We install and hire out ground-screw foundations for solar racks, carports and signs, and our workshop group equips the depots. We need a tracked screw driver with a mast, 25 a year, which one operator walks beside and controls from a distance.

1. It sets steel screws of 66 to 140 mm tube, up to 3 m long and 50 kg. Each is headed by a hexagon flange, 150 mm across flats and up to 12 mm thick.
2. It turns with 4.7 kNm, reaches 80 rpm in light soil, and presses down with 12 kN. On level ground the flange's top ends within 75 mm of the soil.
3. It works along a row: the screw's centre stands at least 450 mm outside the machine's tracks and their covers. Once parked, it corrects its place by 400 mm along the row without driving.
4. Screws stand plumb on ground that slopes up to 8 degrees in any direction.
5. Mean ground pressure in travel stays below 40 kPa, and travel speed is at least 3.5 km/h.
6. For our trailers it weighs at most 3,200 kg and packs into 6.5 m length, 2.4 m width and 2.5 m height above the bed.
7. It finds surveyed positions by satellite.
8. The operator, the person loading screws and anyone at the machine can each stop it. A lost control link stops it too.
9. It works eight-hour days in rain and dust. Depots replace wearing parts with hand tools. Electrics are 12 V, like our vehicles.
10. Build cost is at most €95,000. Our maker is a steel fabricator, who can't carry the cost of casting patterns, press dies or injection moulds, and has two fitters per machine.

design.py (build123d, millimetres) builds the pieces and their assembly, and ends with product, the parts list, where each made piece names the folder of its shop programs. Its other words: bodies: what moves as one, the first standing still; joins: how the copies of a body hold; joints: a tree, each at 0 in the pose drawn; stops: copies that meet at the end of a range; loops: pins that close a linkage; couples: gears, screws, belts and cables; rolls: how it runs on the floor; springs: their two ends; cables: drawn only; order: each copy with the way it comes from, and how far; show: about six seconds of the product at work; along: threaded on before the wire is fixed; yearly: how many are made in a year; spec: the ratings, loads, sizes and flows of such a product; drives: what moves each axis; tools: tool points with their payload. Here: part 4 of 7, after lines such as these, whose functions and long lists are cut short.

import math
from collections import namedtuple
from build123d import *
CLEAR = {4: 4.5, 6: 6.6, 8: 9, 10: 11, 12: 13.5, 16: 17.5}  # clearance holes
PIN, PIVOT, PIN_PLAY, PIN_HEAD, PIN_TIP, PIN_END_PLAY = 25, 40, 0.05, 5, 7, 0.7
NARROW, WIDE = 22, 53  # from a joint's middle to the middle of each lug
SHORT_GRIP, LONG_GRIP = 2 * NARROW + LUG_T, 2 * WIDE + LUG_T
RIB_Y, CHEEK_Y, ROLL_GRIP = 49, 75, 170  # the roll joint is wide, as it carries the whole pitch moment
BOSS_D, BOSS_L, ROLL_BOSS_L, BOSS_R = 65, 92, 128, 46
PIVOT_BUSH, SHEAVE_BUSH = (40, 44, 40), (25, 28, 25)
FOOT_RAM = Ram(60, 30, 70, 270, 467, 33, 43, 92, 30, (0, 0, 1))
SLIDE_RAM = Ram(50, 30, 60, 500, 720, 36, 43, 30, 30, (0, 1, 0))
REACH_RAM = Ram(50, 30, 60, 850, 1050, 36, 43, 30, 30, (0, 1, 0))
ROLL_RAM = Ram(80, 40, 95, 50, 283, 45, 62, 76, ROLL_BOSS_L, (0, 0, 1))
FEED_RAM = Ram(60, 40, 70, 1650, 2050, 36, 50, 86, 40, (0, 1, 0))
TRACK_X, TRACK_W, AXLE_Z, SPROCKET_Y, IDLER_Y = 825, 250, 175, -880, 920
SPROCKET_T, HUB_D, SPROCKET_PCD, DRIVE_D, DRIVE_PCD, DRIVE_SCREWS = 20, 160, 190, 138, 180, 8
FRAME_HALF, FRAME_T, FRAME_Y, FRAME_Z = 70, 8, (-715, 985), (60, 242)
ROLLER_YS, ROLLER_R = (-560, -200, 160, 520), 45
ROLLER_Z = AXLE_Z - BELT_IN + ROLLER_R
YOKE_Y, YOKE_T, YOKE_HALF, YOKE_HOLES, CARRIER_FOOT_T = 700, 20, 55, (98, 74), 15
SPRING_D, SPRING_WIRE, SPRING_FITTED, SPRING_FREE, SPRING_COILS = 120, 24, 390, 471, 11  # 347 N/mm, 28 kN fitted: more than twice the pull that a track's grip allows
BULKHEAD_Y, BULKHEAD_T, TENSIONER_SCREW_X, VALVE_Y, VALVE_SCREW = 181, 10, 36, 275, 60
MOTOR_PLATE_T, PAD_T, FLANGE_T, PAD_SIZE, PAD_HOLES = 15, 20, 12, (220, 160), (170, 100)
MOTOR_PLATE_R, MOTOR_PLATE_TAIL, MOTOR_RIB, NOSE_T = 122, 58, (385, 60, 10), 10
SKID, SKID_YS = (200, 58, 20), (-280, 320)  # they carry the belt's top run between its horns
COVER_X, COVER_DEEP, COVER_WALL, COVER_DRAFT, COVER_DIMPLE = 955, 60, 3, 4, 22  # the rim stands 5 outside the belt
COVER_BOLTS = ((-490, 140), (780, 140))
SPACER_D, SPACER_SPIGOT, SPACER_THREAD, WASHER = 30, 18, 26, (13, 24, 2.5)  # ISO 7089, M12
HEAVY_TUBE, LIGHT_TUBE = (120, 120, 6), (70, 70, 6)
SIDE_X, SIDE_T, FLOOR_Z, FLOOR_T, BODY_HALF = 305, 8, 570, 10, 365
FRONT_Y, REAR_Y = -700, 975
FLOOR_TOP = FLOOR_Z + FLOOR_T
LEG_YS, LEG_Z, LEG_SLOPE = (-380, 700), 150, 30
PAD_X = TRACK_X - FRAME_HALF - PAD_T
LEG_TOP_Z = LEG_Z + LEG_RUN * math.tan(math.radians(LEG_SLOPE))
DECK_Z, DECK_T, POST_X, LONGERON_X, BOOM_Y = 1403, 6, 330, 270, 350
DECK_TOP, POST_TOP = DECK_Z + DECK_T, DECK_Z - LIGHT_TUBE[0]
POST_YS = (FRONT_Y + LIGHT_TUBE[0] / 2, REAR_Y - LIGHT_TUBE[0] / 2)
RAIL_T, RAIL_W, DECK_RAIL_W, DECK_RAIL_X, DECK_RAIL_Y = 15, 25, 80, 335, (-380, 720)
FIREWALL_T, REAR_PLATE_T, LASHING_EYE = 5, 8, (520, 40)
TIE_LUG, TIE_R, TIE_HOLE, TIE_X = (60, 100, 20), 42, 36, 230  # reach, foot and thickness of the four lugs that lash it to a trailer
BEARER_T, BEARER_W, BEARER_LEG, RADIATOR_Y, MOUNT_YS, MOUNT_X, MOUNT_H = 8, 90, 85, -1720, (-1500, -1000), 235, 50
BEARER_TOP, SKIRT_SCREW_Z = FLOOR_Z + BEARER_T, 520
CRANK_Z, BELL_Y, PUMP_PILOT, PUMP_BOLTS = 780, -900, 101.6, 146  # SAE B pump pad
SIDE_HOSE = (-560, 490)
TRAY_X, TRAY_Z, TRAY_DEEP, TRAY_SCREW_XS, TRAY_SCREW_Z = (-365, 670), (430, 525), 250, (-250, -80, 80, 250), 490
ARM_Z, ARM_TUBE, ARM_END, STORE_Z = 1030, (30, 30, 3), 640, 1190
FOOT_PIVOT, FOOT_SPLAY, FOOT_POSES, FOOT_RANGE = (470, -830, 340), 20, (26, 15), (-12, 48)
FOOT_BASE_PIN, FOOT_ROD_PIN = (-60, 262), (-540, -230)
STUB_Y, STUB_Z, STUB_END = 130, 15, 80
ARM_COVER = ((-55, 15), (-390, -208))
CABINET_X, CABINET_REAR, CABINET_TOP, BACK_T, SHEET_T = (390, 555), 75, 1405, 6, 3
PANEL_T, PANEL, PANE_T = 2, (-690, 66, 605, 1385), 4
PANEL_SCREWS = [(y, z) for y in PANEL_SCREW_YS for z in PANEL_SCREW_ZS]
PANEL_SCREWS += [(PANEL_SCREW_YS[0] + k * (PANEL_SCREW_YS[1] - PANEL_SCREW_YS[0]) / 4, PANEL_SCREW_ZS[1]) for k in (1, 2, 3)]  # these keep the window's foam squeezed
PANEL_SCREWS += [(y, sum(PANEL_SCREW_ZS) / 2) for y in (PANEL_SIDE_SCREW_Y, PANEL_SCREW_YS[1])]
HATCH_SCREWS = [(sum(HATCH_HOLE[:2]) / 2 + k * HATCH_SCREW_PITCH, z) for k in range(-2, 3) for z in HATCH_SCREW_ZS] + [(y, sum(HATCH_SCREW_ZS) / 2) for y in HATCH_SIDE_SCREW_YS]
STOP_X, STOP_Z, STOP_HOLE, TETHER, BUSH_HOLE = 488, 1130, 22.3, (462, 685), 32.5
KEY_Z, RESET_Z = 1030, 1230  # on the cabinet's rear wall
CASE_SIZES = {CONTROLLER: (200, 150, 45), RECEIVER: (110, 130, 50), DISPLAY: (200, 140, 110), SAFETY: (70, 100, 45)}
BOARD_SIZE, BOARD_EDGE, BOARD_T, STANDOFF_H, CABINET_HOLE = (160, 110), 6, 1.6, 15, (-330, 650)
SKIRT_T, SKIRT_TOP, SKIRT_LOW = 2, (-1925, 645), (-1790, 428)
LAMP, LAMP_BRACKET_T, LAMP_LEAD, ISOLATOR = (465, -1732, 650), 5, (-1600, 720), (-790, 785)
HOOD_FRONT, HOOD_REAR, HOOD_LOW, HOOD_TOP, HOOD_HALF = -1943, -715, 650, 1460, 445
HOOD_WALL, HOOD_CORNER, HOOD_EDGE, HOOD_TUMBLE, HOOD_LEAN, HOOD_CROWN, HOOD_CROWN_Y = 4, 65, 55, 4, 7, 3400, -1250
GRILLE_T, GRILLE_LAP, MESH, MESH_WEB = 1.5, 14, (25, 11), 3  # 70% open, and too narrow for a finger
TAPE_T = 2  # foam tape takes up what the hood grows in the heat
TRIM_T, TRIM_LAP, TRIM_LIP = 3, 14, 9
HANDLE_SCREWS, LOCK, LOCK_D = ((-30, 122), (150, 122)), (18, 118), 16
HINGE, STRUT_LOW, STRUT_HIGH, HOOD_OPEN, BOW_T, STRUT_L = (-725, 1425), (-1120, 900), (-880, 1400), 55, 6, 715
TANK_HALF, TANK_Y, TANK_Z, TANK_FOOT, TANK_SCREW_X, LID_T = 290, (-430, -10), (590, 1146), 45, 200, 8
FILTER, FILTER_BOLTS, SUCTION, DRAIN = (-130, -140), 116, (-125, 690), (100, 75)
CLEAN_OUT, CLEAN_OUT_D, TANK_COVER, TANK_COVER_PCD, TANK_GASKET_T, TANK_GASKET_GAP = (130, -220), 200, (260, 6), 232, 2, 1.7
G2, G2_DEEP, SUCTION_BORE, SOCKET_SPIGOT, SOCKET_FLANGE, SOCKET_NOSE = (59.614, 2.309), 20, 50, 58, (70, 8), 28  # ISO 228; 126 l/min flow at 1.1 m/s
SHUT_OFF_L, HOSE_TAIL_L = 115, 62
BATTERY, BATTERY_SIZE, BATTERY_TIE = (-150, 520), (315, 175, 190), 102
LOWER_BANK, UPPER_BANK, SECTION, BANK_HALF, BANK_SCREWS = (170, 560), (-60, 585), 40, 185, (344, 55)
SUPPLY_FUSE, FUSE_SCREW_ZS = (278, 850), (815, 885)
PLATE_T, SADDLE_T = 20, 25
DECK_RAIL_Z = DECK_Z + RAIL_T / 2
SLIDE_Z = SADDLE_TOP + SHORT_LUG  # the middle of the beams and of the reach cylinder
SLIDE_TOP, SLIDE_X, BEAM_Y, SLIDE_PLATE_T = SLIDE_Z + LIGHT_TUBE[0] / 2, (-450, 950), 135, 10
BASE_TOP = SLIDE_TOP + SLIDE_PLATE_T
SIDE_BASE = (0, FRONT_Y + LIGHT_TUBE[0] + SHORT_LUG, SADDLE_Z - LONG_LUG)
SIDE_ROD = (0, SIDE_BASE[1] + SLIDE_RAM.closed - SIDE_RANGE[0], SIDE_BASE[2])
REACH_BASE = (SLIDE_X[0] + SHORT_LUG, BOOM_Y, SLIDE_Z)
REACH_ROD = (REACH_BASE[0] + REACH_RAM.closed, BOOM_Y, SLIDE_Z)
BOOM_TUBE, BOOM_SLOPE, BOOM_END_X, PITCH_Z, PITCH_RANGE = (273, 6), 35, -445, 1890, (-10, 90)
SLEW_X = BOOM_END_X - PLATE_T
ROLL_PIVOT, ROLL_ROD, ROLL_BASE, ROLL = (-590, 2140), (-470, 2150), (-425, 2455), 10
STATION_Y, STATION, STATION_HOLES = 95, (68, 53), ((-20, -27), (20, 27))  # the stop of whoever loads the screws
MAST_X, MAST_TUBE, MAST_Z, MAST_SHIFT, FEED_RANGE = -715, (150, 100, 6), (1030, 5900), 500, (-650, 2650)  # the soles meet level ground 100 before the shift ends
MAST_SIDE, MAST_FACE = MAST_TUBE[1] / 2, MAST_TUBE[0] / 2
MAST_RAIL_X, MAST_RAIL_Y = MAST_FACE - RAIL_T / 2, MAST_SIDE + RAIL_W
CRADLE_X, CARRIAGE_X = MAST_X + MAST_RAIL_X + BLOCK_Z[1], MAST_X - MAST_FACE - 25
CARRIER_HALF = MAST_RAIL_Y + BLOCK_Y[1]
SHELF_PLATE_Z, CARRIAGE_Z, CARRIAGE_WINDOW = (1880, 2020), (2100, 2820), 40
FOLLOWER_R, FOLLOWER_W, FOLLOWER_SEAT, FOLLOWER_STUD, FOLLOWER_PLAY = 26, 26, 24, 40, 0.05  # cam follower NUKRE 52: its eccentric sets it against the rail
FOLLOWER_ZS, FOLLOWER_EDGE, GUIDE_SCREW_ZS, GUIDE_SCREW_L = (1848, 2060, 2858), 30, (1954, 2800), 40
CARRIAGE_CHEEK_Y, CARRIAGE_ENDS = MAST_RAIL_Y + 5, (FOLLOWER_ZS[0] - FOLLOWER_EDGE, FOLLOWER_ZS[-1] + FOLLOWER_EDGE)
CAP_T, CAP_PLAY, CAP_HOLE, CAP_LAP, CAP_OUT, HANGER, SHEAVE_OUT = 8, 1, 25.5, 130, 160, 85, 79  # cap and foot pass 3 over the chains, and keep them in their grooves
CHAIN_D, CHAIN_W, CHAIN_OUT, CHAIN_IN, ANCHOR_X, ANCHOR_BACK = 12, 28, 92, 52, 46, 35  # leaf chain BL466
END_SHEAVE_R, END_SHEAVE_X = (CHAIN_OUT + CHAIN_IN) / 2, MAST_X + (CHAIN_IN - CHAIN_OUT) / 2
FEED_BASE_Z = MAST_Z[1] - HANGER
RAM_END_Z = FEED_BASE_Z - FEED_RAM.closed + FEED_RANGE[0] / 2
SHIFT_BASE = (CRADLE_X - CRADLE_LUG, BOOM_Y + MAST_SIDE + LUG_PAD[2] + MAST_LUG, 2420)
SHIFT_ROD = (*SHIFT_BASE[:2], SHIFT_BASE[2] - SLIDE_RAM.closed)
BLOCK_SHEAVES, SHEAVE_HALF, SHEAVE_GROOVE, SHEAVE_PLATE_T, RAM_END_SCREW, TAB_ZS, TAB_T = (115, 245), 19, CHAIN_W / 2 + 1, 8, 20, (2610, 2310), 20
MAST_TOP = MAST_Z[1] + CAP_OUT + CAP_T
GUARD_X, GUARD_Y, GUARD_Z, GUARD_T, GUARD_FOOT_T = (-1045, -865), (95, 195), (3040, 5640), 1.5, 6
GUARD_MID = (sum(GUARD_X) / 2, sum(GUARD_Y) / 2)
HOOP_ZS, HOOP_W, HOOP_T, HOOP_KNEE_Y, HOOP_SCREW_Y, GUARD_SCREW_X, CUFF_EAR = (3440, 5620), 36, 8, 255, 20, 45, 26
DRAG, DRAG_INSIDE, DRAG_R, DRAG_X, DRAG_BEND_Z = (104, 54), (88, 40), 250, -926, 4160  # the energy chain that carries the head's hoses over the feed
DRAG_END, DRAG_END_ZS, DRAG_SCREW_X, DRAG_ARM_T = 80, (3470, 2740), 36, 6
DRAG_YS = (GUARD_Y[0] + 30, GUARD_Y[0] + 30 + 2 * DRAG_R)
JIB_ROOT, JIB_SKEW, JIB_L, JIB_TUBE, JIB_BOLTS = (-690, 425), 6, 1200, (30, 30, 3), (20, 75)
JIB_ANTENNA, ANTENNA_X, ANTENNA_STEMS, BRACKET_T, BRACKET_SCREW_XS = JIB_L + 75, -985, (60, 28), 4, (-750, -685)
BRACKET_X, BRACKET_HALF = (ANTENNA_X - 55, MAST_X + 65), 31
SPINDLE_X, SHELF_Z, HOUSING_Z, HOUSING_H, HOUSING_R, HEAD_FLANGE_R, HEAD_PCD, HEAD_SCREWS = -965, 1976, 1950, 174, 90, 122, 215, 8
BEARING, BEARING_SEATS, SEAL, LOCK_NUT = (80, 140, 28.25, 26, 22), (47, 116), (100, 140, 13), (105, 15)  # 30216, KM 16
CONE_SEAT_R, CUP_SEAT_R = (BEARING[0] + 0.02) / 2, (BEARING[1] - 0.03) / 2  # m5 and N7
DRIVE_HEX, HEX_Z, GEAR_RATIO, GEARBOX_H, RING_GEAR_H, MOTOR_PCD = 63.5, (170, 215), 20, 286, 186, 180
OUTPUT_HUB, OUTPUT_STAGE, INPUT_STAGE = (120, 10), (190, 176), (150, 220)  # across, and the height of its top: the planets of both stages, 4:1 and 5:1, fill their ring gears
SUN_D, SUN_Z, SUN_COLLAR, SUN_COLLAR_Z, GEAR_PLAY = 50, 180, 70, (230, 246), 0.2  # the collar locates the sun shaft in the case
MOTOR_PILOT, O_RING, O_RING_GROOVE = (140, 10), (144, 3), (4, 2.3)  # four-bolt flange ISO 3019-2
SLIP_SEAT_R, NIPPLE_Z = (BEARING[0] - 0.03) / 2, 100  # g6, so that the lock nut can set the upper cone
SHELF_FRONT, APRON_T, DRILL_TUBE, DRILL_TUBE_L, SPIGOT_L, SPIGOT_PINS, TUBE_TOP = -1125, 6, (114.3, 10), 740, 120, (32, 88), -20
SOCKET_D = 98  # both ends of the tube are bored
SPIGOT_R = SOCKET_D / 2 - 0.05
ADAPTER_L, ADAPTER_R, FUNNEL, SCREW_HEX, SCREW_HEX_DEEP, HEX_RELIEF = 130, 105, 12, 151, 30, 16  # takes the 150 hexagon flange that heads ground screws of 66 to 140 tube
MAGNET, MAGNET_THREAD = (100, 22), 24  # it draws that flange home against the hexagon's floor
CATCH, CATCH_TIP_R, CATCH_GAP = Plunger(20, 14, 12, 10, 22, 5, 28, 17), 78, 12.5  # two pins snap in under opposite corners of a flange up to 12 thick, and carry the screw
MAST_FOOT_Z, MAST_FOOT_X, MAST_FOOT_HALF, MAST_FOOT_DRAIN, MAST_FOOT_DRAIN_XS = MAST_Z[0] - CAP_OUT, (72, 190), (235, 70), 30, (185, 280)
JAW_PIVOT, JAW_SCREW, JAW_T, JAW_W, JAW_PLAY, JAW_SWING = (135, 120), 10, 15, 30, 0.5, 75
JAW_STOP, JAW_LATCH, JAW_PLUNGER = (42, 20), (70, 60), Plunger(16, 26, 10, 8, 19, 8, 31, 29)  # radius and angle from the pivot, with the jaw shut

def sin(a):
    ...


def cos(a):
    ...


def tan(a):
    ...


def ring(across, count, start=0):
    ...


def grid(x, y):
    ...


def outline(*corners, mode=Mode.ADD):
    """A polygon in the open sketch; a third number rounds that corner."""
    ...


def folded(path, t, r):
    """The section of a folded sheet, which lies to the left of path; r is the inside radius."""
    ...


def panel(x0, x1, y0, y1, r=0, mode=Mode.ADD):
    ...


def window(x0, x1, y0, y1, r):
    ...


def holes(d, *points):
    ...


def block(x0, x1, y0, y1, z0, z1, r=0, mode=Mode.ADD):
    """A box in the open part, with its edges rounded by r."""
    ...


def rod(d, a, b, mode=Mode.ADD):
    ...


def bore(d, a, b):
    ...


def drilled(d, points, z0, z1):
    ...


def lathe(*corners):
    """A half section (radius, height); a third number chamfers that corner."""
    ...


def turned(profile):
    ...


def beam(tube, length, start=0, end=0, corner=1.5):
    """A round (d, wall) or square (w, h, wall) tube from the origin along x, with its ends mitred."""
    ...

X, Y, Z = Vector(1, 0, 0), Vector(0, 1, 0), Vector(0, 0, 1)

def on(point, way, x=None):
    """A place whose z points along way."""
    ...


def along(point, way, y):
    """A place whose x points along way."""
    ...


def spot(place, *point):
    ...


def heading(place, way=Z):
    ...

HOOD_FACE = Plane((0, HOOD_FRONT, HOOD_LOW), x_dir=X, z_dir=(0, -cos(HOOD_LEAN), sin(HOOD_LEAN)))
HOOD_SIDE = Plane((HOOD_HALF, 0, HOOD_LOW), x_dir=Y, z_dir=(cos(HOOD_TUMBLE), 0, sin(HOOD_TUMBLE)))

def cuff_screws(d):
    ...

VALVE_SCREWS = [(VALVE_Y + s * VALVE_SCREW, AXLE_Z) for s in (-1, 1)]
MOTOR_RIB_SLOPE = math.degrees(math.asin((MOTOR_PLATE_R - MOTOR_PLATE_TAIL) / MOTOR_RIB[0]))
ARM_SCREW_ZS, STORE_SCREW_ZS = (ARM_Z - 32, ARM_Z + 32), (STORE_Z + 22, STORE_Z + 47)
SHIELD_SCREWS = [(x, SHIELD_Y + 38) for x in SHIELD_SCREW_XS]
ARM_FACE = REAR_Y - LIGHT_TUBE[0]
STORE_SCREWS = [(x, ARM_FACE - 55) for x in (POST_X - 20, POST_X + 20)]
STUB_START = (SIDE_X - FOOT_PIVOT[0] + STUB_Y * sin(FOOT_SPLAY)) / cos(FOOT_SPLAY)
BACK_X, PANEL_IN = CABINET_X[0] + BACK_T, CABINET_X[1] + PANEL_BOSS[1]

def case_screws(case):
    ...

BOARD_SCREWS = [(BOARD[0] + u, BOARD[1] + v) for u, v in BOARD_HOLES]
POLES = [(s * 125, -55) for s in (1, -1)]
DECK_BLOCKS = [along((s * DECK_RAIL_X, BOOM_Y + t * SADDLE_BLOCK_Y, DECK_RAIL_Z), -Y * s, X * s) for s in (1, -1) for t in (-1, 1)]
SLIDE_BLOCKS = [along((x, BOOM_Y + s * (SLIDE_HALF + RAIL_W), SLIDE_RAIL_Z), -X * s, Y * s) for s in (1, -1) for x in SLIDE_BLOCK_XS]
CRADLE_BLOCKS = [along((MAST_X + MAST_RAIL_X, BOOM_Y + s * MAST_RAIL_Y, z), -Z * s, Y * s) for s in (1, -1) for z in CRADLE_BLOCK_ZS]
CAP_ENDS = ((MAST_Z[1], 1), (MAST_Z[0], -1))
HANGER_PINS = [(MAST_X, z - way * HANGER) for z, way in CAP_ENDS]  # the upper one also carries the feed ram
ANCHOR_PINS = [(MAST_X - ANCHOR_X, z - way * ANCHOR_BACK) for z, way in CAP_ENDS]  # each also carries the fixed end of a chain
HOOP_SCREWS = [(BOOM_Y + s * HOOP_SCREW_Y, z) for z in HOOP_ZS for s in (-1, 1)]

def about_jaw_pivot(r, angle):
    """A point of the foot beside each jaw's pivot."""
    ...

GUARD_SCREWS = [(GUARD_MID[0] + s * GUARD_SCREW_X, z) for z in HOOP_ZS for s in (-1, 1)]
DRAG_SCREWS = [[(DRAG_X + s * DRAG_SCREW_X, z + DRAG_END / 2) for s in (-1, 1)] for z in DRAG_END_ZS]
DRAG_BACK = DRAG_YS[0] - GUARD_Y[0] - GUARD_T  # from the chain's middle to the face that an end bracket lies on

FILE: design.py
def make_energy_chain():
    """Its bend, which rolls along at half the feed; the straight runs are drawn as cords."""
    (wide, high), links = DRAG, 12
    with BuildPart() as link:
        with BuildSketch(Plane.XY):
            with Locations((0, DRAG_R)):
                RectangleRounded(wide, high, 4)
                Rectangle(*DRAG_INSIDE, mode=Mode.SUBTRACT)
        revolve(axis=Axis.X, revolution_arc=180)
        with Locations(*[Rot(180 * k / links, 0, 0) for k in range(1, links)]):
            with Locations((0, DRAG_R + high / 2, 0)):
                Box(wide, 6, 5, mode=Mode.SUBTRACT)
    return link.part


def make_chain_bracket():
    """An end of the energy chain; it lies on its -y face."""
    with BuildPart() as part:
        with BuildSketch():
            panel(-DRAG[0] / 2, DRAG[0] / 2, -DRAG_BACK, DRAG_BACK, 4)
            Rectangle(DRAG_INSIDE[0], DRAG_INSIDE[1] - 6, mode=Mode.SUBTRACT)
        extrude(amount=DRAG_END)
        for s in (-1, 1):
            bore(6, (s * DRAG_SCREW_X, -DRAG_BACK, DRAG_END / 2), (s * DRAG_SCREW_X, 0, DRAG_END / 2))
    return part.part


CUFF_L = 90


def make_cuff(d):
    r = d / 2 + 1
    ribs = [p for z in range(-CUFF_L, -18, 18) for p in ((r + 2, z), (r + 6, z + 3), (r + 6, z + 10), (r + 2, z + 13))]
    with BuildPart() as part:
        add(turned([(r, 0), (r, -CUFF_L), *ribs, (r + 2, 0)]))
        with BuildSketch():
            RectangleRounded(d + 2 * CUFF_EAR + 30, 2 * r + 12, 12)
            holes(2 * r, (0, 0))
            holes(CLEAR[6], *cuff_screws(d))
        extrude(amount=-10)
    return part.part


HOOP_KNEES = ((GUARD_X[1] + 8, GUARD_Y[0]), (MAST_X + MAST_FACE, HOOP_KNEE_Y))


def make_hoop():
    x = HOOP_KNEES[1][0]
    with BuildPart() as part:
        with BuildSketch():
            folded([(x, BOOM_Y + MAST_RAIL_Y), *HOOP_KNEES[::-1], (GUARD_X[0], GUARD_Y[0])], HOOP_T, 18)
        extrude(amount=HOOP_W / 2, both=True)
        for y, _ in HOOP_SCREWS[:2]:
            bore(CLEAR[6], (x, y, 0), (x + HOOP_T, y, 0))
        for u, _ in GUARD_SCREWS[:2]:
            bore(6, (u, GUARD_Y[0], 0), (u, GUARD_Y[0] - HOOP_T, 0))
    return part.part


def make_hose_deflector():
    with BuildPart() as part:
        with BuildSketch(Plane.XZ):
            outline((12, 10), (12, -50, 10), (120, -150, 15), (135, -150, 5), (135, 10))
            holes(30, (90, -45))
        extrude(amount=-BRACKET_T)
    return part.part


def make_top_bracket():
    with BuildPart() as part:
        with BuildSketch(Plane.XY.offset(MAST_TOP)):
            panel(*BRACKET_X, BOOM_Y - BRACKET_HALF, BOOM_Y + BRACKET_HALF)
            holes(CLEAR[8], *[(x, BOOM_Y) for x in BRACKET_SCREW_XS])
            holes(CLEAR[16], (ANTENNA_X, BOOM_Y))
        extrude(amount=BRACKET_T)
    return part.part


def make_bracket_cheek():
    x0, x1 = (x - MAST_X for x in BRACKET_X)
    with BuildPart() as part:
        with BuildSketch(Plane.XZ):
            outline((x0, 0), (x1, 0), (x1, 45, 8), (20, 45, 30), (-25, 90, 20), (-55, 105, 15), (-95, 80, 30), (-160, 80, 30), (-190, 60, 30), (x0, 60, 8))
        extrude(amount=BRACKET_T / 2, both=True)
    return part.part


def make_antenna(stem):
    return turned(lathe((0, 24), (8, 24), (8, 0), (20, 0), (20, stem), (66, stem + 4), (68, stem + 22), (52, stem + 46), (25, stem + 58), (0, stem + 60)))


def make_jib():
    with BuildPart() as part:
        add(beam(JIB_TUBE, JIB_L))
        drilled(CLEAR[8], [(x, 0) for x in JIB_BOLTS], 0, JIB_TUBE[0])
        drilled(14, [(x, 0) for x in JIB_BOLTS], -JIB_TUBE[0], 0)  # the screws' heads pass, and clamp the top wall only
    return part.part


def make_jib_plate():
    with BuildPart() as part:
        with BuildSketch(Plane.XY.offset(-JIB_TUBE[0] / 2)):
            outline((JIB_L - 70, -28, 8), (JIB_L + 20, -55, 30), (JIB_L + 150, -55, 20), (JIB_L + 150, 55, 20), (JIB_L + 20, 55, 30), (JIB_L - 70, 28, 8))
            holes(CLEAR[16], (JIB_ANTENNA, 0))
        extrude(amount=-BRACKET_T)
    return part.part


# ================================================================ carriage and rotary head
CARRIAGE_FACE = CARRIAGE_X - PLATE_T
FEED_RAIL_X = MAST_X - MAST_RAIL_X
FOLLOWER_XS = [FEED_RAIL_X + s * (RAIL_T / 2 + FOLLOWER_PLAY + FOLLOWER_R) for s in (-1, 1)]
HEAD_HOLES = ring(HEAD_PCD, HEAD_SCREWS, 22.5)

def make_carriage_cheek():
    """Each carries three pairs of rollers, one on either face of its rail; both plates lie in its notches."""
    (low, middle, top), (z0, z1), r = FOLLOWER_ZS, CARRIAGE_ENDS, FOLLOWER_EDGE
    front, back, waist, web = round(FOLLOWER_XS[0]) - r, round(FOLLOWER_XS[1]) + FOLLOWER_R + 1, FEED_RAIL_X + 20, FEED_RAIL_X + 2
    notches = [corner for a, b in (CARRIAGE_Z, SHELF_PLATE_Z) for corner in ((front, b, 5), (CARRIAGE_X, b), (CARRIAGE_X, a), (front, a, 5))]
    with BuildPart() as part:
        with BuildSketch(Plane.XZ):
            outline((front, z0, 12), (back, z0, 20), (back, low + r, 20), (waist, low + 70, 20), (waist, middle - 70, 20), (back, middle - r, 20), (back, middle + r, 20), (web, middle + 90, 40),
                    (web, top - 130, 40), (back, top - r, 20), (back, z1, 20), (front, z1, 12), *notches)
            holes(FOLLOWER_SEAT, *[(x, z) for x in FOLLOWER_XS for z in FOLLOWER_ZS])
            holes(16, *[(FEED_RAIL_X, z) for z in GUIDE_SCREW_ZS])
        extrude(amount=PLATE_T / 2, both=True)
    return part.part


def make_follower_stud():
    """Its shoulder lies on z = 0; the eccentric sits in the cheek."""
    return turned(lathe((0, -FOLLOWER_W), (15.5, -FOLLOWER_W), (15.5, 0), (FOLLOWER_SEAT / 2 - 0.02, 0), (FOLLOWER_SEAT / 2 - 0.02, PLATE_T - 2, 0.5), (10, PLATE_T - 2), (10, FOLLOWER_STUD, 1), (0, FOLLOWER_STUD)))


def make_follower_ring():
    return turned(lathe((15.55, -FOLLOWER_W), (FOLLOWER_R, -FOLLOWER_W, 1), (FOLLOWER_R, -2, 1), (15.55, -2)))


def make_guide_screw():
    """Its bronze tip runs on the rail's edge."""
    with BuildPart() as part:
        add(turned(lathe((0, 0), (6.5, 0, 0.5), (6.5, 3), (8, 4), (8, GUIDE_SCREW_L, 1), (0, GUIDE_SCREW_L))))
        with BuildSketch(Plane.XY.offset(GUIDE_SCREW_L)):
            RegularPolygon(4, 6, major_radius=False)
        extrude(amount=-10, mode=Mode.SUBTRACT)
    return part.part


def carriage_plate(z0, z1, open_between=False):
    with BuildPart() as part:
        with BuildSketch(Plane.YZ.offset(CARRIAGE_FACE)):
            panel(BOOM_Y - CARRIER_HALF, BOOM_Y + CARRIER_HALF, z0, z1)
            if open_between:
                window(BOOM_Y - CARRIAGE_WINDOW, BOOM_Y + CARRIAGE_WINDOW, z0 + 30, z1 - 30, 15)
        extrude(amount=PLATE_T)
    return part.part


def make_carriage_plate():
    """The chain anchors and their nuts stand in its window."""
    return carriage_plate(*CARRIAGE_Z, True)


def make_shelf_plate():
    return carriage_plate(*SHELF_PLATE_Z)


def make_chain_arm():
    """It carries the moving end of the energy chain."""
    y = DRAG_YS[1] + DRAG_BACK
    with BuildPart() as part:
        with BuildSketch(Plane.XY.offset(DRAG_END_ZS[1])):
            folded([(DRAG_X - DRAG[0] / 2, y), (CARRIAGE_FACE - DRAG_ARM_T, y), (CARRIAGE_FACE - DRAG_ARM_T, BOOM_Y + CARRIAGE_WINDOW + 20)], DRAG_ARM_T, 14)
        extrude(amount=DRAG_END)
        for x, z in DRAG_SCREWS[1]:
            bore(CLEAR[6], (x, y, z), (x, y + DRAG_ARM_T, z))
    return part.part


def make_chain_tab():
    with BuildPart() as part:
        with BuildSketch():
            half = [(CARRIAGE_FACE, CARRIAGE_WINDOW), (CARRIAGE_X, CARRIAGE_WINDOW), (CARRIAGE_X, CARRIAGE_CHEEK_Y - 10), (MAST_X - MAST_FACE - 2, CARRIAGE_WINDOW, 10)]
            outline(*half, *[(c[0], -c[1], *c[2:]) for c in half[::-1]])
            holes(CLEAR[16], (MAST_X - CHAIN_OUT, 0))
        extrude(amount=TAB_T / 2, both=True)
    return part.part


def make_head_shelf():
    with BuildPart() as part:
        with BuildSketch():
            panel(SHELF_FRONT - SPINDLE_X, CARRIAGE_FACE - SPINDLE_X, -CARRIER_HALF, CARRIER_HALF)
            holes(2 * HOUSING_R + 0.4, (0, 0))
            holes(CLEAR[12], *HEAD_HOLES)
        extrude(amount=PLATE_T)
    return part.part


def make_shelf_apron():
    """One of two halves, which meet at the front."""
    with BuildPart() as part:
        with BuildSketch():
            back, front = CARRIAGE_FACE - SPINDLE_X, SHELF_FRONT - SPINDLE_X
            folded([(back, CARRIER_HALF), (front, CARRIER_HALF), (front, 0)], APRON_T, 14)
        extrude(amount=SHELF_PLATE_Z[0] - SHELF_Z)
    return part.part


HOUSING_SEAT, HOUSING_WAIST = SHELF_Z + PLATE_T - HOUSING_Z, HOUSING_R + 6
HOUSING_PROFILE = lathe(
    (CUP_SEAT_R, 0, 1), (HOUSING_R, 0, 1), (HOUSING_R, HOUSING_SEAT), (HEAD_FLANGE_R, HOUSING_SEAT, 1), (HEAD_FLANGE_R, HOUSING_SEAT + PLATE_T), (HOUSING_WAIST, HOUSING_SEAT + PLATE_T),
    (HOUSING_WAIST, HOUSING_H - PLATE_T), (HEAD_FLANGE_R, HOUSING_H - PLATE_T), (HEAD_FLANGE_R, HOUSING_H, 1), (CUP_SEAT_R, HOUSING_H, 1),
    (CUP_SEAT_R, BEARING_SEATS[1]), (63, BEARING_SEATS[1]), (63, BEARING_SEATS[0]), (CUP_SEAT_R, BEARING_SEATS[0]))


def make_bearing_housing():
    with BuildPart() as part:
        add(turned(HOUSING_PROFILE))
        drilled(12, HEAD_HOLES, HOUSING_SEAT, HOUSING_H)
        bore(5, (-HOUSING_WAIST, 0, NIPPLE_Z), (0, 0, NIPPLE_Z))  # grease goes in between the bearings
        bore(6, (-HOUSING_WAIST, 0, NIPPLE_Z), (10 - HOUSING_WAIST, 0, NIPPLE_Z))
    return part.part


NUT_Z = BEARING_SEATS[1] + BEARING[2]
THREAD_Z = (NUT_Z - 1, HEX_Z[0] - 6)
SPINDLE_PROFILE = lathe(
    (0, TUBE_TOP - SPIGOT_L), (SPIGOT_R, TUBE_TOP - SPIGOT_L, 2), (SPIGOT_R, TUBE_TOP), (DRILL_TUBE[0] / 2, TUBE_TOP, 1), (DRILL_TUBE[0] / 2, -3, 1), (SEAL[0] / 2, -3),
    (SEAL[0] / 2, BEARING_SEATS[0] - BEARING[2], 1.5), (CONE_SEAT_R, BEARING_SEATS[0] - BEARING[2]), (CONE_SEAT_R, BEARING_SEATS[0] - 1), (SLIP_SEAT_R, BEARING_SEATS[0]),
    (SLIP_SEAT_R, THREAD_Z[1], 1.5), (37, THREAD_Z[1]), (37, HEX_Z[1], 1.5), (0, HEX_Z[1]))


def make_spindle():
    with BuildPart() as part:
        add(turned(SPINDLE_PROFILE))
        with BuildSketch(Plane.XY.offset(HEX_Z[0])):  # 63.5 drive hexagon
            Circle(50)
            RegularPolygon(DRIVE_HEX / 2, 6, major_radius=False, mode=Mode.SUBTRACT)
        extrude(amount=HEX_Z[1] - HEX_Z[0], mode=Mode.SUBTRACT)
        for z in SPIGOT_PINS:
            bore(PIN, (-60, 0, TUBE_TOP - z), (60, 0, TUBE_TOP - z))
    return part.part


def make_bearing_cup():
    _, outside, _, _, wide = BEARING
    return turned(lathe((58.2, 0), (outside / 2, 0, 1.5), (outside / 2, wide), (64.5, wide)))


def make_bearing_cone():
    d, _, total, wide, _ = BEARING
    return turned(lathe((d / 2, total - wide), (46, total - wide), (46, 4), (59.3, 4), (64.7, 23), (54, 26), (54, total), (d / 2, total, 2)))


def make_seal():
    d, outside, wide = SEAL
    return turned([(d / 2, 0), (outside / 2, 0), (outside / 2, wide), (outside / 2 - 3, wide), (outside / 2 - 3, 3), (d / 2 + 5, 3), (d / 2 + 4, wide - 2), (d / 2, wide - 2)])


def make_lock_nut():
    with BuildPart() as part:
        add(turned(lathe((BEARING[0] / 2, 0), (LOCK_NUT[0] / 2, 0), (LOCK_NUT[0] / 2, LOCK_NUT[1], 4), (BEARING[0] / 2, LOCK_NUT[1]))))
        with PolarLocations(LOCK_NUT[0] / 2, 4):
            Box(7, 8, 40, mode=Mode.SUBTRACT)
    return part.part


MOTOR_HOLES, PILOT_FLOOR = ring(MOTOR_PCD, 4, 45), GEARBOX_H - MOTOR_PILOT[1] - 1


def gear_stages(play, mode):
    """The output hub, and the room that the planets of both stages sweep."""
    floor = 0
    for d, top in (OUTPUT_HUB, OUTPUT_STAGE, INPUT_STAGE):
        rod(d + play, (0, 0, floor - play), (0, 0, top + play), mode)
        floor = top


def make_gearbox():
    with BuildPart() as part:
        add(turned(lathe((45, -5), (69.95, -5, 1), (69.95, 0), (HEAD_FLANGE_R + 4, 0, 2), (HEAD_FLANGE_R + 4, 95), (HEAD_FLANGE_R, 98), (HEAD_FLANGE_R, RING_GEAR_H, 3), (96, RING_GEAR_H), (96, GEARBOX_H - 60), (80, GEARBOX_H - 30), (45, GEARBOX_H - 30))))
        block(-86, 86, -86, 86, GEARBOX_H - 70, GEARBOX_H, r=5)
        rod(22, (-HEAD_FLANGE_R - 22, 0, 50), (-100, 0, 50))  # speed pickup
        gear_stages(GEAR_PLAY, Mode.SUBTRACT)
        drilled(SUN_D + GEAR_PLAY, [(0, 0)], SUN_Z, GEARBOX_H)
        drilled(SUN_COLLAR + GEAR_PLAY, [(0, 0)], SUN_COLLAR_Z[0] - GEAR_PLAY, SUN_COLLAR_Z[1] + GEAR_PLAY)
        add(turned(lathe((0, PILOT_FLOOR), (MOTOR_PILOT[0] / 2 + 0.02, PILOT_FLOOR), (MOTOR_PILOT[0] / 2 + 0.02, GEARBOX_H), (0, GEARBOX_H))), mode=Mode.SUBTRACT)
        with BuildSketch(Plane.XY.offset(GEARBOX_H)):
            Circle(O_RING[0] / 2 + O_RING_GROOVE[0])
            holes(O_RING[0], (0, 0))
        extrude(amount=-O_RING_GROOVE[1], mode=Mode.SUBTRACT)
        drilled(CLEAR[12], HEAD_HOLES, 0, RING_GEAR_H)
        drilled(12, MOTOR_HOLES, GEARBOX_H - 26, GEARBOX_H)
    return part.part


def make_planet_carrier():
    with BuildPart() as part:
        gear_stages(0, Mode.ADD)
        drilled(SUN_D + GEAR_PLAY, [(0, 0)], SUN_Z - GEAR_PLAY, INPUT_STAGE[1])
        with BuildSketch():
            RegularPolygon(DRIVE_HEX / 2 + 0.05, 6, major_radius=False)
        extrude(amount=50, mode=Mode.SUBTRACT)
    return part.part


def keyed(d, z0, z1, play, mode):
    """The motor's shaft with its key, 10 wide."""
    rod(d + 2 * play, (0, 0, z0), (0, 0, z1), mode)
    block(0, d / 2 + 3 + play, -5 - play, 5 + play, z0, z1, mode=mode)


def make_sun_shaft():
    with BuildPart() as part:
        rod(SUN_D, (0, 0, SUN_Z), (0, 0, PILOT_FLOOR - 1))
        rod(SUN_COLLAR, (0, 0, SUN_COLLAR_Z[0]), (0, 0, SUN_COLLAR_Z[1]))
        keyed(32, PILOT_FLOOR - 60, GEARBOX_H, 0.02, Mode.SUBTRACT)
    return part.part


HEAD_BLOCK = (-130, -62, -48, 48, 130, 270)
HEAD_PORTS, HEAD_DRAIN = [(-105, HEAD_BLOCK[3], z) for z in (155, 205)], (-105, HEAD_BLOCK[3], 245)


def make_head_motor():
    with BuildPart() as part:
        add(turned(lathe((16.1, -MOTOR_PILOT[1]), (MOTOR_PILOT[0] / 2 - 0.02, -MOTOR_PILOT[1], 1), (MOTOR_PILOT[0] / 2 - 0.02, 40), (88, 70), (88, 290, 14), (55, 290), (55, 330, 10), (0, 330), (0, 200.2), (55.1, 200.2), (55.1, 79.8), (16.1, 79.8))))
        with BuildSketch():
            RectangleRounded(172, 172, 14)
            holes(32.2, (0, 0))
            holes(CLEAR[12], *MOTOR_HOLES)
        extrude(amount=18)
        drilled(22, MOTOR_HOLES, 18, 330)  # flutes for the screws
        block(*HEAD_BLOCK, r=6)  # cross-port reliefs, speed solenoid and pressure sensors, G 3/4 ports and the case drain at the rear
    return part.part


def make_head_motor_shaft():
    with BuildPart() as part:
        keyed(32, -56 - MOTOR_PILOT[1], -2 - MOTOR_PILOT[1], 0, Mode.ADD)
        rod(32, (0, 0, -20), (0, 0, 100))
        rod(110, (0, 0, 80), (0, 0, 200))
    return part.part


TUBE_PINS = [*SPIGOT_PINS, *[DRILL_TUBE_L - z for z in SPIGOT_PINS]]
TUBE_BORE_R, SOCKET_L = DRILL_TUBE[0] / 2 - DRILL_TUBE[1], SPIGOT_L + 2
TUBE_PROFILE = lathe((SOCKET_D / 2, 0, 1), (DRILL_TUBE[0] / 2, 0), (DRILL_TUBE[0] / 2, DRILL_TUBE_L), (SOCKET_D / 2, DRILL_TUBE_L, 1), (SOCKET_D / 2, DRILL_TUBE_L - SOCKET_L), (TUBE_BORE_R, DRILL_TUBE_L - SOCKET_L - 2),
                     (TUBE_BORE_R, SOCKET_L + 2), (SOCKET_D / 2, SOCKET_L))


def make_spindle_tube():
    with BuildPart() as part:
        add(turned(TUBE_PROFILE))
        for z in TUBE_PINS:
            bore(PIN, (-60, 0, z), (60, 0, z))
    return part.part


HEX_CORNER_R, HEX_MOUTH = SCREW_HEX / 2 / cos(30), FUNNEL / tan(30) - ADAPTER_L
ADAPTER_FLOOR = HEX_MOUTH + SCREW_HEX_DEEP
MAGNET_FLOOR, HEX_RELIEFS = ADAPTER_FLOOR + MAGNET[1], ring(2 * HEX_CORNER_R - HEX_RELIEF + 3, 6)
CATCH_Z = ADAPTER_FLOOR - CATCH_GAP - CATCH.pin / 2
ADAPTER_PROFILE = lathe(
    (HEX_CORNER_R + FUNNEL, -ADAPTER_L), (ADAPTER_R, -ADAPTER_L, 2), (ADAPTER_R, -70), (DRILL_TUBE[0] / 2, -25), (DRILL_TUBE[0] / 2, 0, 1), (SPIGOT_R, 0), (SPIGOT_R, SPIGOT_L, 2), (0, SPIGOT_L),
    (0, MAGNET_FLOOR), (MAGNET[0] / 2 + 0.5, MAGNET_FLOOR), (MAGNET[0] / 2 + 0.5, ADAPTER_FLOOR), (SCREW_HEX / 2 - 1, ADAPTER_FLOOR), (SCREW_HEX / 2 - 1, HEX_MOUTH), (HEX_CORNER_R, HEX_MOUTH))


def make_screw_adapter():
    """The funnel centres the screw's flange, which slips into the hexagon as the spindle turns, and pushes the catches aside until it is home."""
    with BuildPart() as part:
        add(turned(ADAPTER_PROFILE))
        with BuildSketch(Plane.XY.offset(ADAPTER_FLOOR)):
            RegularPolygon(SCREW_HEX / 2, 6, major_radius=False)
            with Locations(*HEX_RELIEFS):
                Circle(HEX_RELIEF / 2)
        extrude(amount=-ADAPTER_L, mode=Mode.SUBTRACT)
        drilled(10, [(0, 0)], ADAPTER_FLOOR, MAGNET_FLOOR + MAGNET_THREAD)
        for z in SPIGOT_PINS:
            bore(PIN, (-60, 0, z), (60, 0, z))
        bore(CATCH.thread, (-ADAPTER_R, 0, CATCH_Z), (ADAPTER_R, 0, CATCH_Z))
    return part.part


def make_magnet():
    d, high = MAGNET
    return turned(lathe((5.5, 0), (d / 2, 0, 1), (d / 2, -high, 1), (11, -high), (11, 12 - high), (5.5, 12 - high)))


# ================================================================ where the pieces stand
SIDES, SIDE_NAMES, END_NAMES, FLIP = (1, -1), ("near", "far"), ("top", "bottom"), Rot(180, 0, 0)
TRACKS = [Pos(s * TRACK_X, 0, 0) for s in SIDES]
DRIVES = [on((s * TRACK_X, SPROCKET_Y, AXLE_Z), X * s, Z) for s in SIDES]
FEET = [Pos(s * FOOT_PIVOT[0], *FOOT_PIVOT[1:]) * Rot(0, 0, s * FOOT_SPLAY) for s in SIDES]
ARMS = [foot * Rot(-pose, 0, 0) for foot, pose in zip(FEET, FOOT_POSES)]
SLEW = on((SLEW_X, BOOM_Y, PITCH_Z), -X, -Y)
CROSS_TUBES = [*[(y, LEG_TOP_Z) for y in LEG_YS], tuple(spot(FEET[0], STUB_START, STUB_Y, STUB_Z))[1:]]
HEAD = Pos(SPINDLE_X, BOOM_Y, HOUSING_Z)
GEARBOX, HEAD_MOTOR = HEAD * Pos(0, 0, HOUSING_H), HEAD * Pos(0, 0, HOUSING_H + GEARBOX_H)
ADAPTER = HEAD * Pos(0, 0, TUBE_TOP - DRILL_TUBE_L)
MAST_FOOT = Pos(SPINDLE_X, BOOM_Y, MAST_FOOT_Z)
JAWS = [MAST_FOOT * Pos(*pivot, JAW_PLAY + JAW_T / 2) * Rot(90 - 90 * s, 0, 0) * Rot(0, 0, -JAW_SWING) for s, pivot in zip(SIDES, about_jaw_pivot(0, 0))]  # drawn open
JAW_LATCHES = about_jaw_pivot(JAW_LATCH[0], JAW_LATCH[1] - JAW_SWING)
PUMP, OIL_FILTER = on((0, BELL_Y, CRANK_Z), Y, X), Pos(*FILTER, TANK_Z[1] + LID_T)
BANKS = [Pos(*LOWER_BANK, FLOOR_TOP) * Rot(0, 0, 90), Pos(*UPPER_BANK, BASE_TOP) * Rot(0, 0, 180)]
POLE = [Vector(*BATTERY, FLOOR_TOP + BATTERY_SIZE[2]) + Vector(x, y) for x, y in POLES]
BLOCKS = DECK_BLOCKS + SLIDE_BLOCKS + CRADLE_BLOCKS
HOOD_LOCK = HOOD_FACE.location * Pos(*LOCK)
STOP_STATION = on((SLIDE_X[0] - PLATE_T, STATION_Y, SLIDE_Z), -X, Z)
SUCTION_SOCKET = on((SUCTION[0], TANK_Y[0] - SHEET_T, SUCTION[1]), -Y, X)
SHUT_OFF = SUCTION_SOCKET * Pos(0, 0, SOCKET_FLANGE[1] + SOCKET_NOSE - G2_DEEP + SHUT_OFF_L / 2)
HOSE_TAIL, LID = SHUT_OFF * Pos(0, 0, SHUT_OFF_L / 2), Pos(0, 0, TANK_Z[1] + LID_T)
COVER_SEAT = LID * Pos(*CLEAN_OUT)
WALL_Y, PANEL_X, CUFF = FRONT_Y - FIREWALL_T, PANEL_IN + PANEL_T, Pos(*GUARD_MID, GUARD_Z[0] - GUARD_FOOT_T)
STRUT_X, ARM_Y = SIDE_X + 6, ARM_FACE - 8 - ARM_TUBE[0] / 2


def on_mast(x, z):
    return Vector(x, BOOM_Y, z)


def fitted(ram, base, end, ports_y, twist=0):
    """The places of a cylinder's barrel and rod between two pins."""
    way = Vector(end) - Vector(base)
    place = along(base, way, ports_y)
    return place, place * Pos(way.length - ram.closed, 0, 0) * Rot(twist, 0, 0)


FOOT_RAMS = [fitted(FOOT_RAM, spot(foot, 0, *FOOT_BASE_PIN), spot(arm, 0, *FOOT_ROD_PIN), heading(foot, X)) for foot, arm in zip(FEET, ARMS)]
SLIDE_RAMS = [fitted(SLIDE_RAM, SIDE_BASE, SIDE_ROD, -X), fitted(SLIDE_RAM, SHIFT_BASE, SHIFT_ROD, Y, 90)]  # the side shift's ports face away from the exhaust
REACH_RAM_AT = fitted(REACH_RAM, REACH_BASE, REACH_ROD, Y)
ROLL_RAM_AT = fitted(ROLL_RAM, on_mast(*ROLL_BASE), on_mast(*ROLL_ROD), Y)
FEED_RAM_AT = fitted(FEED_RAM, on_mast(MAST_X, FEED_BASE_Z), on_mast(MAST_X, RAM_END_Z), -Y)
STRUT_WAY = Vector(0, *STRUT_LOW) - Vector(0, *STRUT_HIGH)
STRUTS = [on((s * STRUT_X, *STRUT_HIGH), X, STRUT_WAY) for s in SIDES]
END_SHEAVES = [on_mast(END_SHEAVE_X, z + way * SHEAVE_OUT) for z, way in CAP_ENDS]
RAM_SHEAVES = [on_mast(MAST_X, RAM_END_Z - z) for z in BLOCK_SHEAVES]
BOSSES = [on(foot.position, heading(foot, X)) for foot in FEET] + [on(on_mast(*ROLL_PIVOT), Y)]

Pin = namedtuple("Pin", "piece middle head body")
PINS = {
    **{f"{side} foot rod": Pin("Short pin", spot(arm, 0, *FOOT_ROD_PIN), heading(arm, X * s), f"{side} foot") for s, side, arm in zip(SIDES, SIDE_NAMES, ARMS)},
    "side base": Pin("Short pin", Vector(SIDE_BASE), -X, "chassis"),
    "side rod": Pin("Short pin", Vector(SIDE_ROD), X, "saddle"),
    "reach base": Pin("Short pin", Vector(REACH_BASE), -Y, "slide"),
    "reach rod": Pin("Short pin", Vector(REACH_ROD), -Y, "saddle"),
    "shift base": Pin("Short pin", Vector(SHIFT_BASE), Y, "cradle"),
    "shift rod": Pin("Short pin", Vector(SHIFT_ROD), X, "mast"),
    "lift sheave": Pin("Short pin", RAM_SHEAVES[0], -Y, "ram"),
    "crowd sheave": Pin("Short pin", RAM_SHEAVES[1], -Y, "ram"),
    **{f"{side} foot base": Pin("Long pin", spot(foot, 0, *FOOT_BASE_PIN), heading(foot, X * s), "chassis") for s, side, foot in zip(SIDES, SIDE_NAMES, FEET)},
    "roll base": Pin("Long pin", on_mast(*ROLL_BASE), -Y, "cradle"),
    **{f"{end} hanger": Pin("Long pin", on_mast(*point), -Y, "mast") for end, point in zip(END_NAMES, HANGER_PINS)},
    **{f"{end} anchor": Pin("Long pin", on_mast(*point), -Y, "mast") for end, point in zip(END_NAMES, ANCHOR_PINS)},
    **{f"{end} sheave": Pin("Long pin", point, -Y, "mast") for end, point in zip(END_NAMES, END_SHEAVES)},
    **{f"tube {k}": Pin("Long pin", spot(HEAD, 0, 0, TUBE_TOP - z), -X, "spindle") for k, z in enumerate(TUBE_PINS)},
    **{f"{side} foot": Pin("Pivot pin", foot.position, heading(foot, X * s), "chassis") for s, side, foot in zip(SIDES, SIDE_NAMES, FEET)},
    "roll": Pin("Roll pin", on_mast(*ROLL_PIVOT), -Y, "knuckle"),
    "roll rod": Pin("Rod pin", on_mast(*ROLL_ROD), -Y, "knuckle"),
}
PIN_SIZES = {"Short pin": (PIN, SHORT_GRIP, "Small circlip"), "Long pin": (PIN, LONG_GRIP, "Small circlip"), "Rod pin": (PIN, ROLL_GRIP, "Small circlip"),
             "Pivot pin": (PIVOT, LONG_GRIP, "Large circlip"), "Roll pin": (PIVOT, ROLL_GRIP, "Large circlip")}
STOPPED = {  # the pins that something turns on: their stop, and the piece that it is welded to
    **{f"{side} {pin}": ("Foot pin stop", f"{piece}-{1 + 3 * k}") for k, side in enumerate(SIDE_NAMES) for pin, piece in (("foot", "Foot cheek"), ("foot base", "Foot cheek"), ("foot rod", "Foot arm"))},
    **{pin: ("Knuckle pin stop", "Knuckle cheek-2") for pin in ("roll", "roll rod")},
    "roll base": ("Cradle pin stop", "Cradle rib-2"),
    "top sheave": ("Cap pin stop", "Cap cheek-2"),
    "bottom sheave": ("Cap pin stop", "Cap cheek-4"),
}


def screws(place, points, z):
    """Screws that bear on the height z of a place, and point down from it."""
    return [place * Pos(x, y, z) for x, y in points]


def screws_up(place, points, z):
    return [at * FLIP for at in screws(place, points, z)]


def across(x, points):
    """Screws on a face at x, with their heads outward."""
    return [on((x, y, z), X * math.copysign(1, x)) for y, z in points]


AT = {
    # track units
    "Track": TRACKS,
    "Frame top": [track * Pos(0, 0, FRAME_Z[1]) for track in TRACKS],
    "Outer frame wall": [Pos(s * (TRACK_X + FRAME_HALF - FRAME_T / 2), 0, 0) for s in SIDES],
    "Inner frame wall": [Pos(s * (TRACK_X - FRAME_HALF + FRAME_T / 2), 0, 0) for s in SIDES],
    "Bulkhead": [track * Pos(0, BULKHEAD_Y, 0) for track in TRACKS],
    "Frame nose": [track * Pos(0, FRAME_Y[0], 0) for track in TRACKS],
    "Track skid": [track * Pos(0, y, FRAME_Z[1] + FRAME_T) for track in TRACKS for y in SKID_YS],
    "Motor plate": [Pos(s * (TRACK_X - FRAME_HALF - MOTOR_PLATE_T / 2), 0, 0) for s in SIDES],
    "Motor rib": [along((s * (TRACK_X - FRAME_HALF - MOTOR_PLATE_T), SPROCKET_Y, AXLE_Z + t * (MOTOR_PLATE_R - 11)), (0, cos(MOTOR_RIB_SLOPE), -t * sin(MOTOR_RIB_SLOPE)), -X * s) for s in SIDES for t in SIDES],
    "Frame pad": [Pos(s * (PAD_X + PAD_T / 2), y, LEG_Z) for s in SIDES for y in LEG_YS],
    "Cover spacer": [at for s in SIDES for at in across(s * (TRACK_X + FRAME_HALF), COVER_BOLTS)],
    "Cover washer": (WASHERS := [at for s in SIDES for at in across(s * (COVER_X + COVER_DEEP - COVER_DIMPLE), COVER_BOLTS)]),
    "Cover screw": [washer * Pos(0, 0, WASHER[2]) for washer in WASHERS],
    "Valve cover": [Pos(s * (TRACK_X + FRAME_HALF + SHEET_T / 2), 0, 0) for s in SIDES],
    "Valve cover screw": [at for s in SIDES for at in across(s * (TRACK_X + FRAME_HALF + SHEET_T), VALVE_SCREWS)],
    "Travel motor": DRIVES,
    "Travel hub": DRIVES,
    "Sprocket": DRIVES,
    "Drive screw": [at for drive in DRIVES for at in screws_up(drive, ring(DRIVE_PCD, DRIVE_SCREWS), -FRAME_HALF - MOTOR_PLATE_T)],
    "Sprocket screw": [at for drive in DRIVES for at in screws(drive, ring(SPROCKET_PCD, DRIVE_SCREWS), SPROCKET_T / 2)],
    "Roller": (ROLLERS := [on((s * TRACK_X, y, ROLLER_Z), X * s) for s in SIDES for y in ROLLER_YS]),
    "Roller shaft": ROLLERS,
    "Outer roller screw": [roller * Pos(0, 0, FRAME_HALF) for roller in ROLLERS],
    "Inner roller screw": [roller * FLIP * Pos(0, 0, FRAME_HALF) for roller in ROLLERS],
    "Idler": [on((s * TRACK_X, IDLER_Y, AXLE_Z), X) for s in SIDES],
    "Idler carrier": [track * Pos(0, 0, AXLE_Z) for track in TRACKS],
    "Yoke": [track * Pos(0, YOKE_Y, AXLE_Z) for track in TRACKS],
    "Yoke screw": [track * on((x, YOKE_Y + YOKE_T + CARRIER_FOOT_T, AXLE_Z + z), Y) for track in TRACKS for x, z in grid(*YOKE_HOLES)],
    "Tensioner": [Pos(s * TRACK_X, 0, AXLE_Z) * Rot(0, 90 - 90 * s, 0) for s in SIDES],
    "Tensioner screw": [track * on((s * TENSIONER_SCREW_X, BULKHEAD_Y, AXLE_Z), -Y) for track in TRACKS for s in SIDES],
    "Recoil spring": [track * on((0, YOKE_Y - SPRING_FITTED, AXLE_Z), Y) for track in TRACKS],
    "Recoil nut": [track * on((0, YOKE_Y + YOKE_T, AXLE_Z), Y) for track in TRACKS],
    # chassis and tower
    "Side plate": [Pos(s * (SIDE_X - SIDE_T / 2), 0, 0) for s in SIDES],
    "Cross tube": [Pos(SIDE_T - SIDE_X, y, z) for y, z in CROSS_TUBES],
    "Tie lug": [along((s * TIE_X, y + way * HEAVY_TUBE[0] / 2, z), Y * way, Z) for (y, z), way in zip(CROSS_TUBES[1:], SIDES) for s in SIDES],
    "Leg": [along((s * SIDE_X, y, LEG_TOP_Z), (s * cos(LEG_SLOPE), 0, -sin(LEG_SLOPE)), (-s * sin(LEG_SLOPE), 0, -cos(LEG_SLOPE))) for s in SIDES for y in LEG_YS],
    "Leg flange": [Pos(s * (PAD_X - FLANGE_T / 2), y, LEG_Z) for s in SIDES for y in LEG_YS],
    "Leg screw": [on((s * (PAD_X - FLANGE_T), y + u, LEG_Z + v), -X * s) for s in SIDES for y in LEG_YS for u, v in grid(*PAD_HOLES)],
    "Leg dowel": [on((s * (PAD_X + PAD_T), y, LEG_Z), -X * s) for s in SIDES for y in LEG_YS],
    "Bearer": [Pos(0, y, 0) for y in (RADIATOR_Y, *MOUNT_YS)],

    "Post": [along((x, y, FLOOR_TOP), Z, Y) for x, y in ((POST_X, POST_YS[0]), *[(-POST_X, y) for y in POST_YS], *[(s * LONGERON_X, BOOM_Y) for s in SIDES])],
    "Top cross beam": [Pos(-BODY_HALF, y, POST_TOP + LIGHT_TUBE[0] / 2) for y in POST_YS],
    "Longeron": [along((s * LONGERON_X, FRONT_Y + LIGHT_TUBE[0], POST_TOP + LIGHT_TUBE[0] / 2), Y, -X) for s in SIDES],
    "Deck rail": [along((s * (DECK_RAIL_X - DECK_RAIL_W / 2), DECK_RAIL_Y[0], DECK_RAIL_Z), Y, -X) for s in SIDES],
    "Side grommet": [on((s * (SIDE_X - SIDE_T / 2), *SIDE_HOSE), X * s) for s in SIDES],
    "Hinge lug": [Pos(s * STRUT_X, 0, 0) for s in SIDES],
    "Short lug": [on(Vector(point) + pin * (s * NARROW), pin, way) for point, pin, way in ((SIDE_BASE, X, Y), (REACH_BASE, Y, X), (REACH_ROD, Y, Z)) for s in SIDES],
    "Tray screw": [on((x, REAR_Y + REAR_PLATE_T + SHEET_T, TRAY_SCREW_Z), Y) for x in TRAY_SCREW_XS],
    "Arm screw": [on((POST_X, ARM_FACE - 8, z), -Y) for z in ARM_SCREW_ZS],
    "Accumulator bracket screw": [on((POST_X, ARM_FACE - BRACKET_T, z), -Y) for z in STORE_SCREW_ZS],
    "Accumulator screw": screws(Pos(), STORE_SCREWS, STORE_Z - 20 + BRACKET_T),
    "Shield screw": screws(Pos(), SHIELD_SCREWS, DECK_TOP + SHEET_T),
    # feet
    "Foot stub": [foot * Pos(s * STUB_START, STUB_Y, STUB_Z) * Rot(0, 90 - 90 * s, 0) for s, foot in zip(SIDES, FEET)],
    "Foot cheek": [foot * Pos(s * WIDE, 0, 0) for foot in FEET for s in SIDES],
    "Foot arm": [arm * Pos(s * NARROW, 0, 0) for arm in ARMS for s in SIDES],
    "Arm cover": [arm * along((0, *ARM_COVER[0]), Vector(0, *ARM_COVER[1]) - Vector(0, *ARM_COVER[0]), X) * Pos(10, 0, 3) for arm in ARMS],
    "Foot plate": ARMS,
    "Foot barrel": [barrel for barrel, _ in FOOT_RAMS],
    "Foot rod": [end for _, end in FOOT_RAMS],
    "Pivot boss": BOSSES[:2],
    "Pivot bush": [boss * end * Pos(0, 0, length / 2 - PIVOT_BUSH[2]) for boss, length in zip(BOSSES, (BOSS_L, BOSS_L, ROLL_BOSS_L)) for end in (Pos(), FLIP)],
    # cabinet
    "Case screw": across(BACK_X + 5, [p for case in CASE_SIZES for p in case_screws(case)]),
    "Standoff": across(BACK_X, BOARD_SCREWS),
    "Board screw": across(BACK_X + STANDOFF_H + BOARD_T, BOARD_SCREWS),
    "Panel boss": across(CABINET_X[1], PANEL_SCREWS + HATCH_SCREWS),
    "Panel screw": across(PANEL_X, PANEL_SCREWS),
    "Hatch screw": across(PANEL_X + PANEL_T, HATCH_SCREWS),
    "Fuse screw": [on((SUPPLY_FUSE[0], WALL_Y - 5, z), -Y) for z in FUSE_SCREW_ZS],
    "Stop button": [on((STOP_X, WALL_Y, STOP_Z), -Y), on((STOP_X, CABINET_REAR, STOP_Z), Y)],
    "Stop contacts": [on((STOP_X, FRONT_Y, STOP_Z), -Y), on((STOP_X, CABINET_REAR - SHEET_T, STOP_Z), Y)],
    "Switch contacts": [on((STOP_X, CABINET_REAR - SHEET_T, z), Y) for z in (KEY_Z, RESET_Z)],
    "Panel nut": [on((TETHER[0], FRONT_Y, TETHER[1]), Y), on((BODY_HALF - SKIRT_T, *ISOLATOR), -X)],
    # skirt and hood
    "Skirt screw": [at for s in SIDES for at in across(s * BODY_HALF, [(y, SKIRT_SCREW_Z) for y in (RADIATOR_Y, *MOUNT_YS)])],
    "Lamp grommet": [on((s * (BODY_HALF - SKIRT_T / 2), *LAMP_LEAD), X * s) for s in SIDES],
    "Lamp bracket": [Pos(0, LAMP[1], 0) * Rot(0, 0, 90 - 90 * s) for s in SIDES],
    "Lamp": (LAMPS := [Pos(s * LAMP[0], *LAMP[1:]) for s in SIDES]),
    "Lamp lens": LAMPS,
    "Lamp screw": [lamp * Pos(0, 0, -LAMP_BRACKET_T) * FLIP for lamp in LAMPS],
    **{name: [HOOD_SIDE.offset(-HOOD_WALL - gap - thick).location, on((-HOOD_HALF, 0, HOOD_LOW), (cos(HOOD_TUMBLE), 0, -sin(HOOD_TUMBLE)), Y) * Pos(0, 0, HOOD_WALL + gap)]
       for name, gap, thick in (("Side grille", TAPE_T, GRILLE_T), ("Side tape", 0, TAPE_T), ("Hood trim", 0, TRIM_T))},
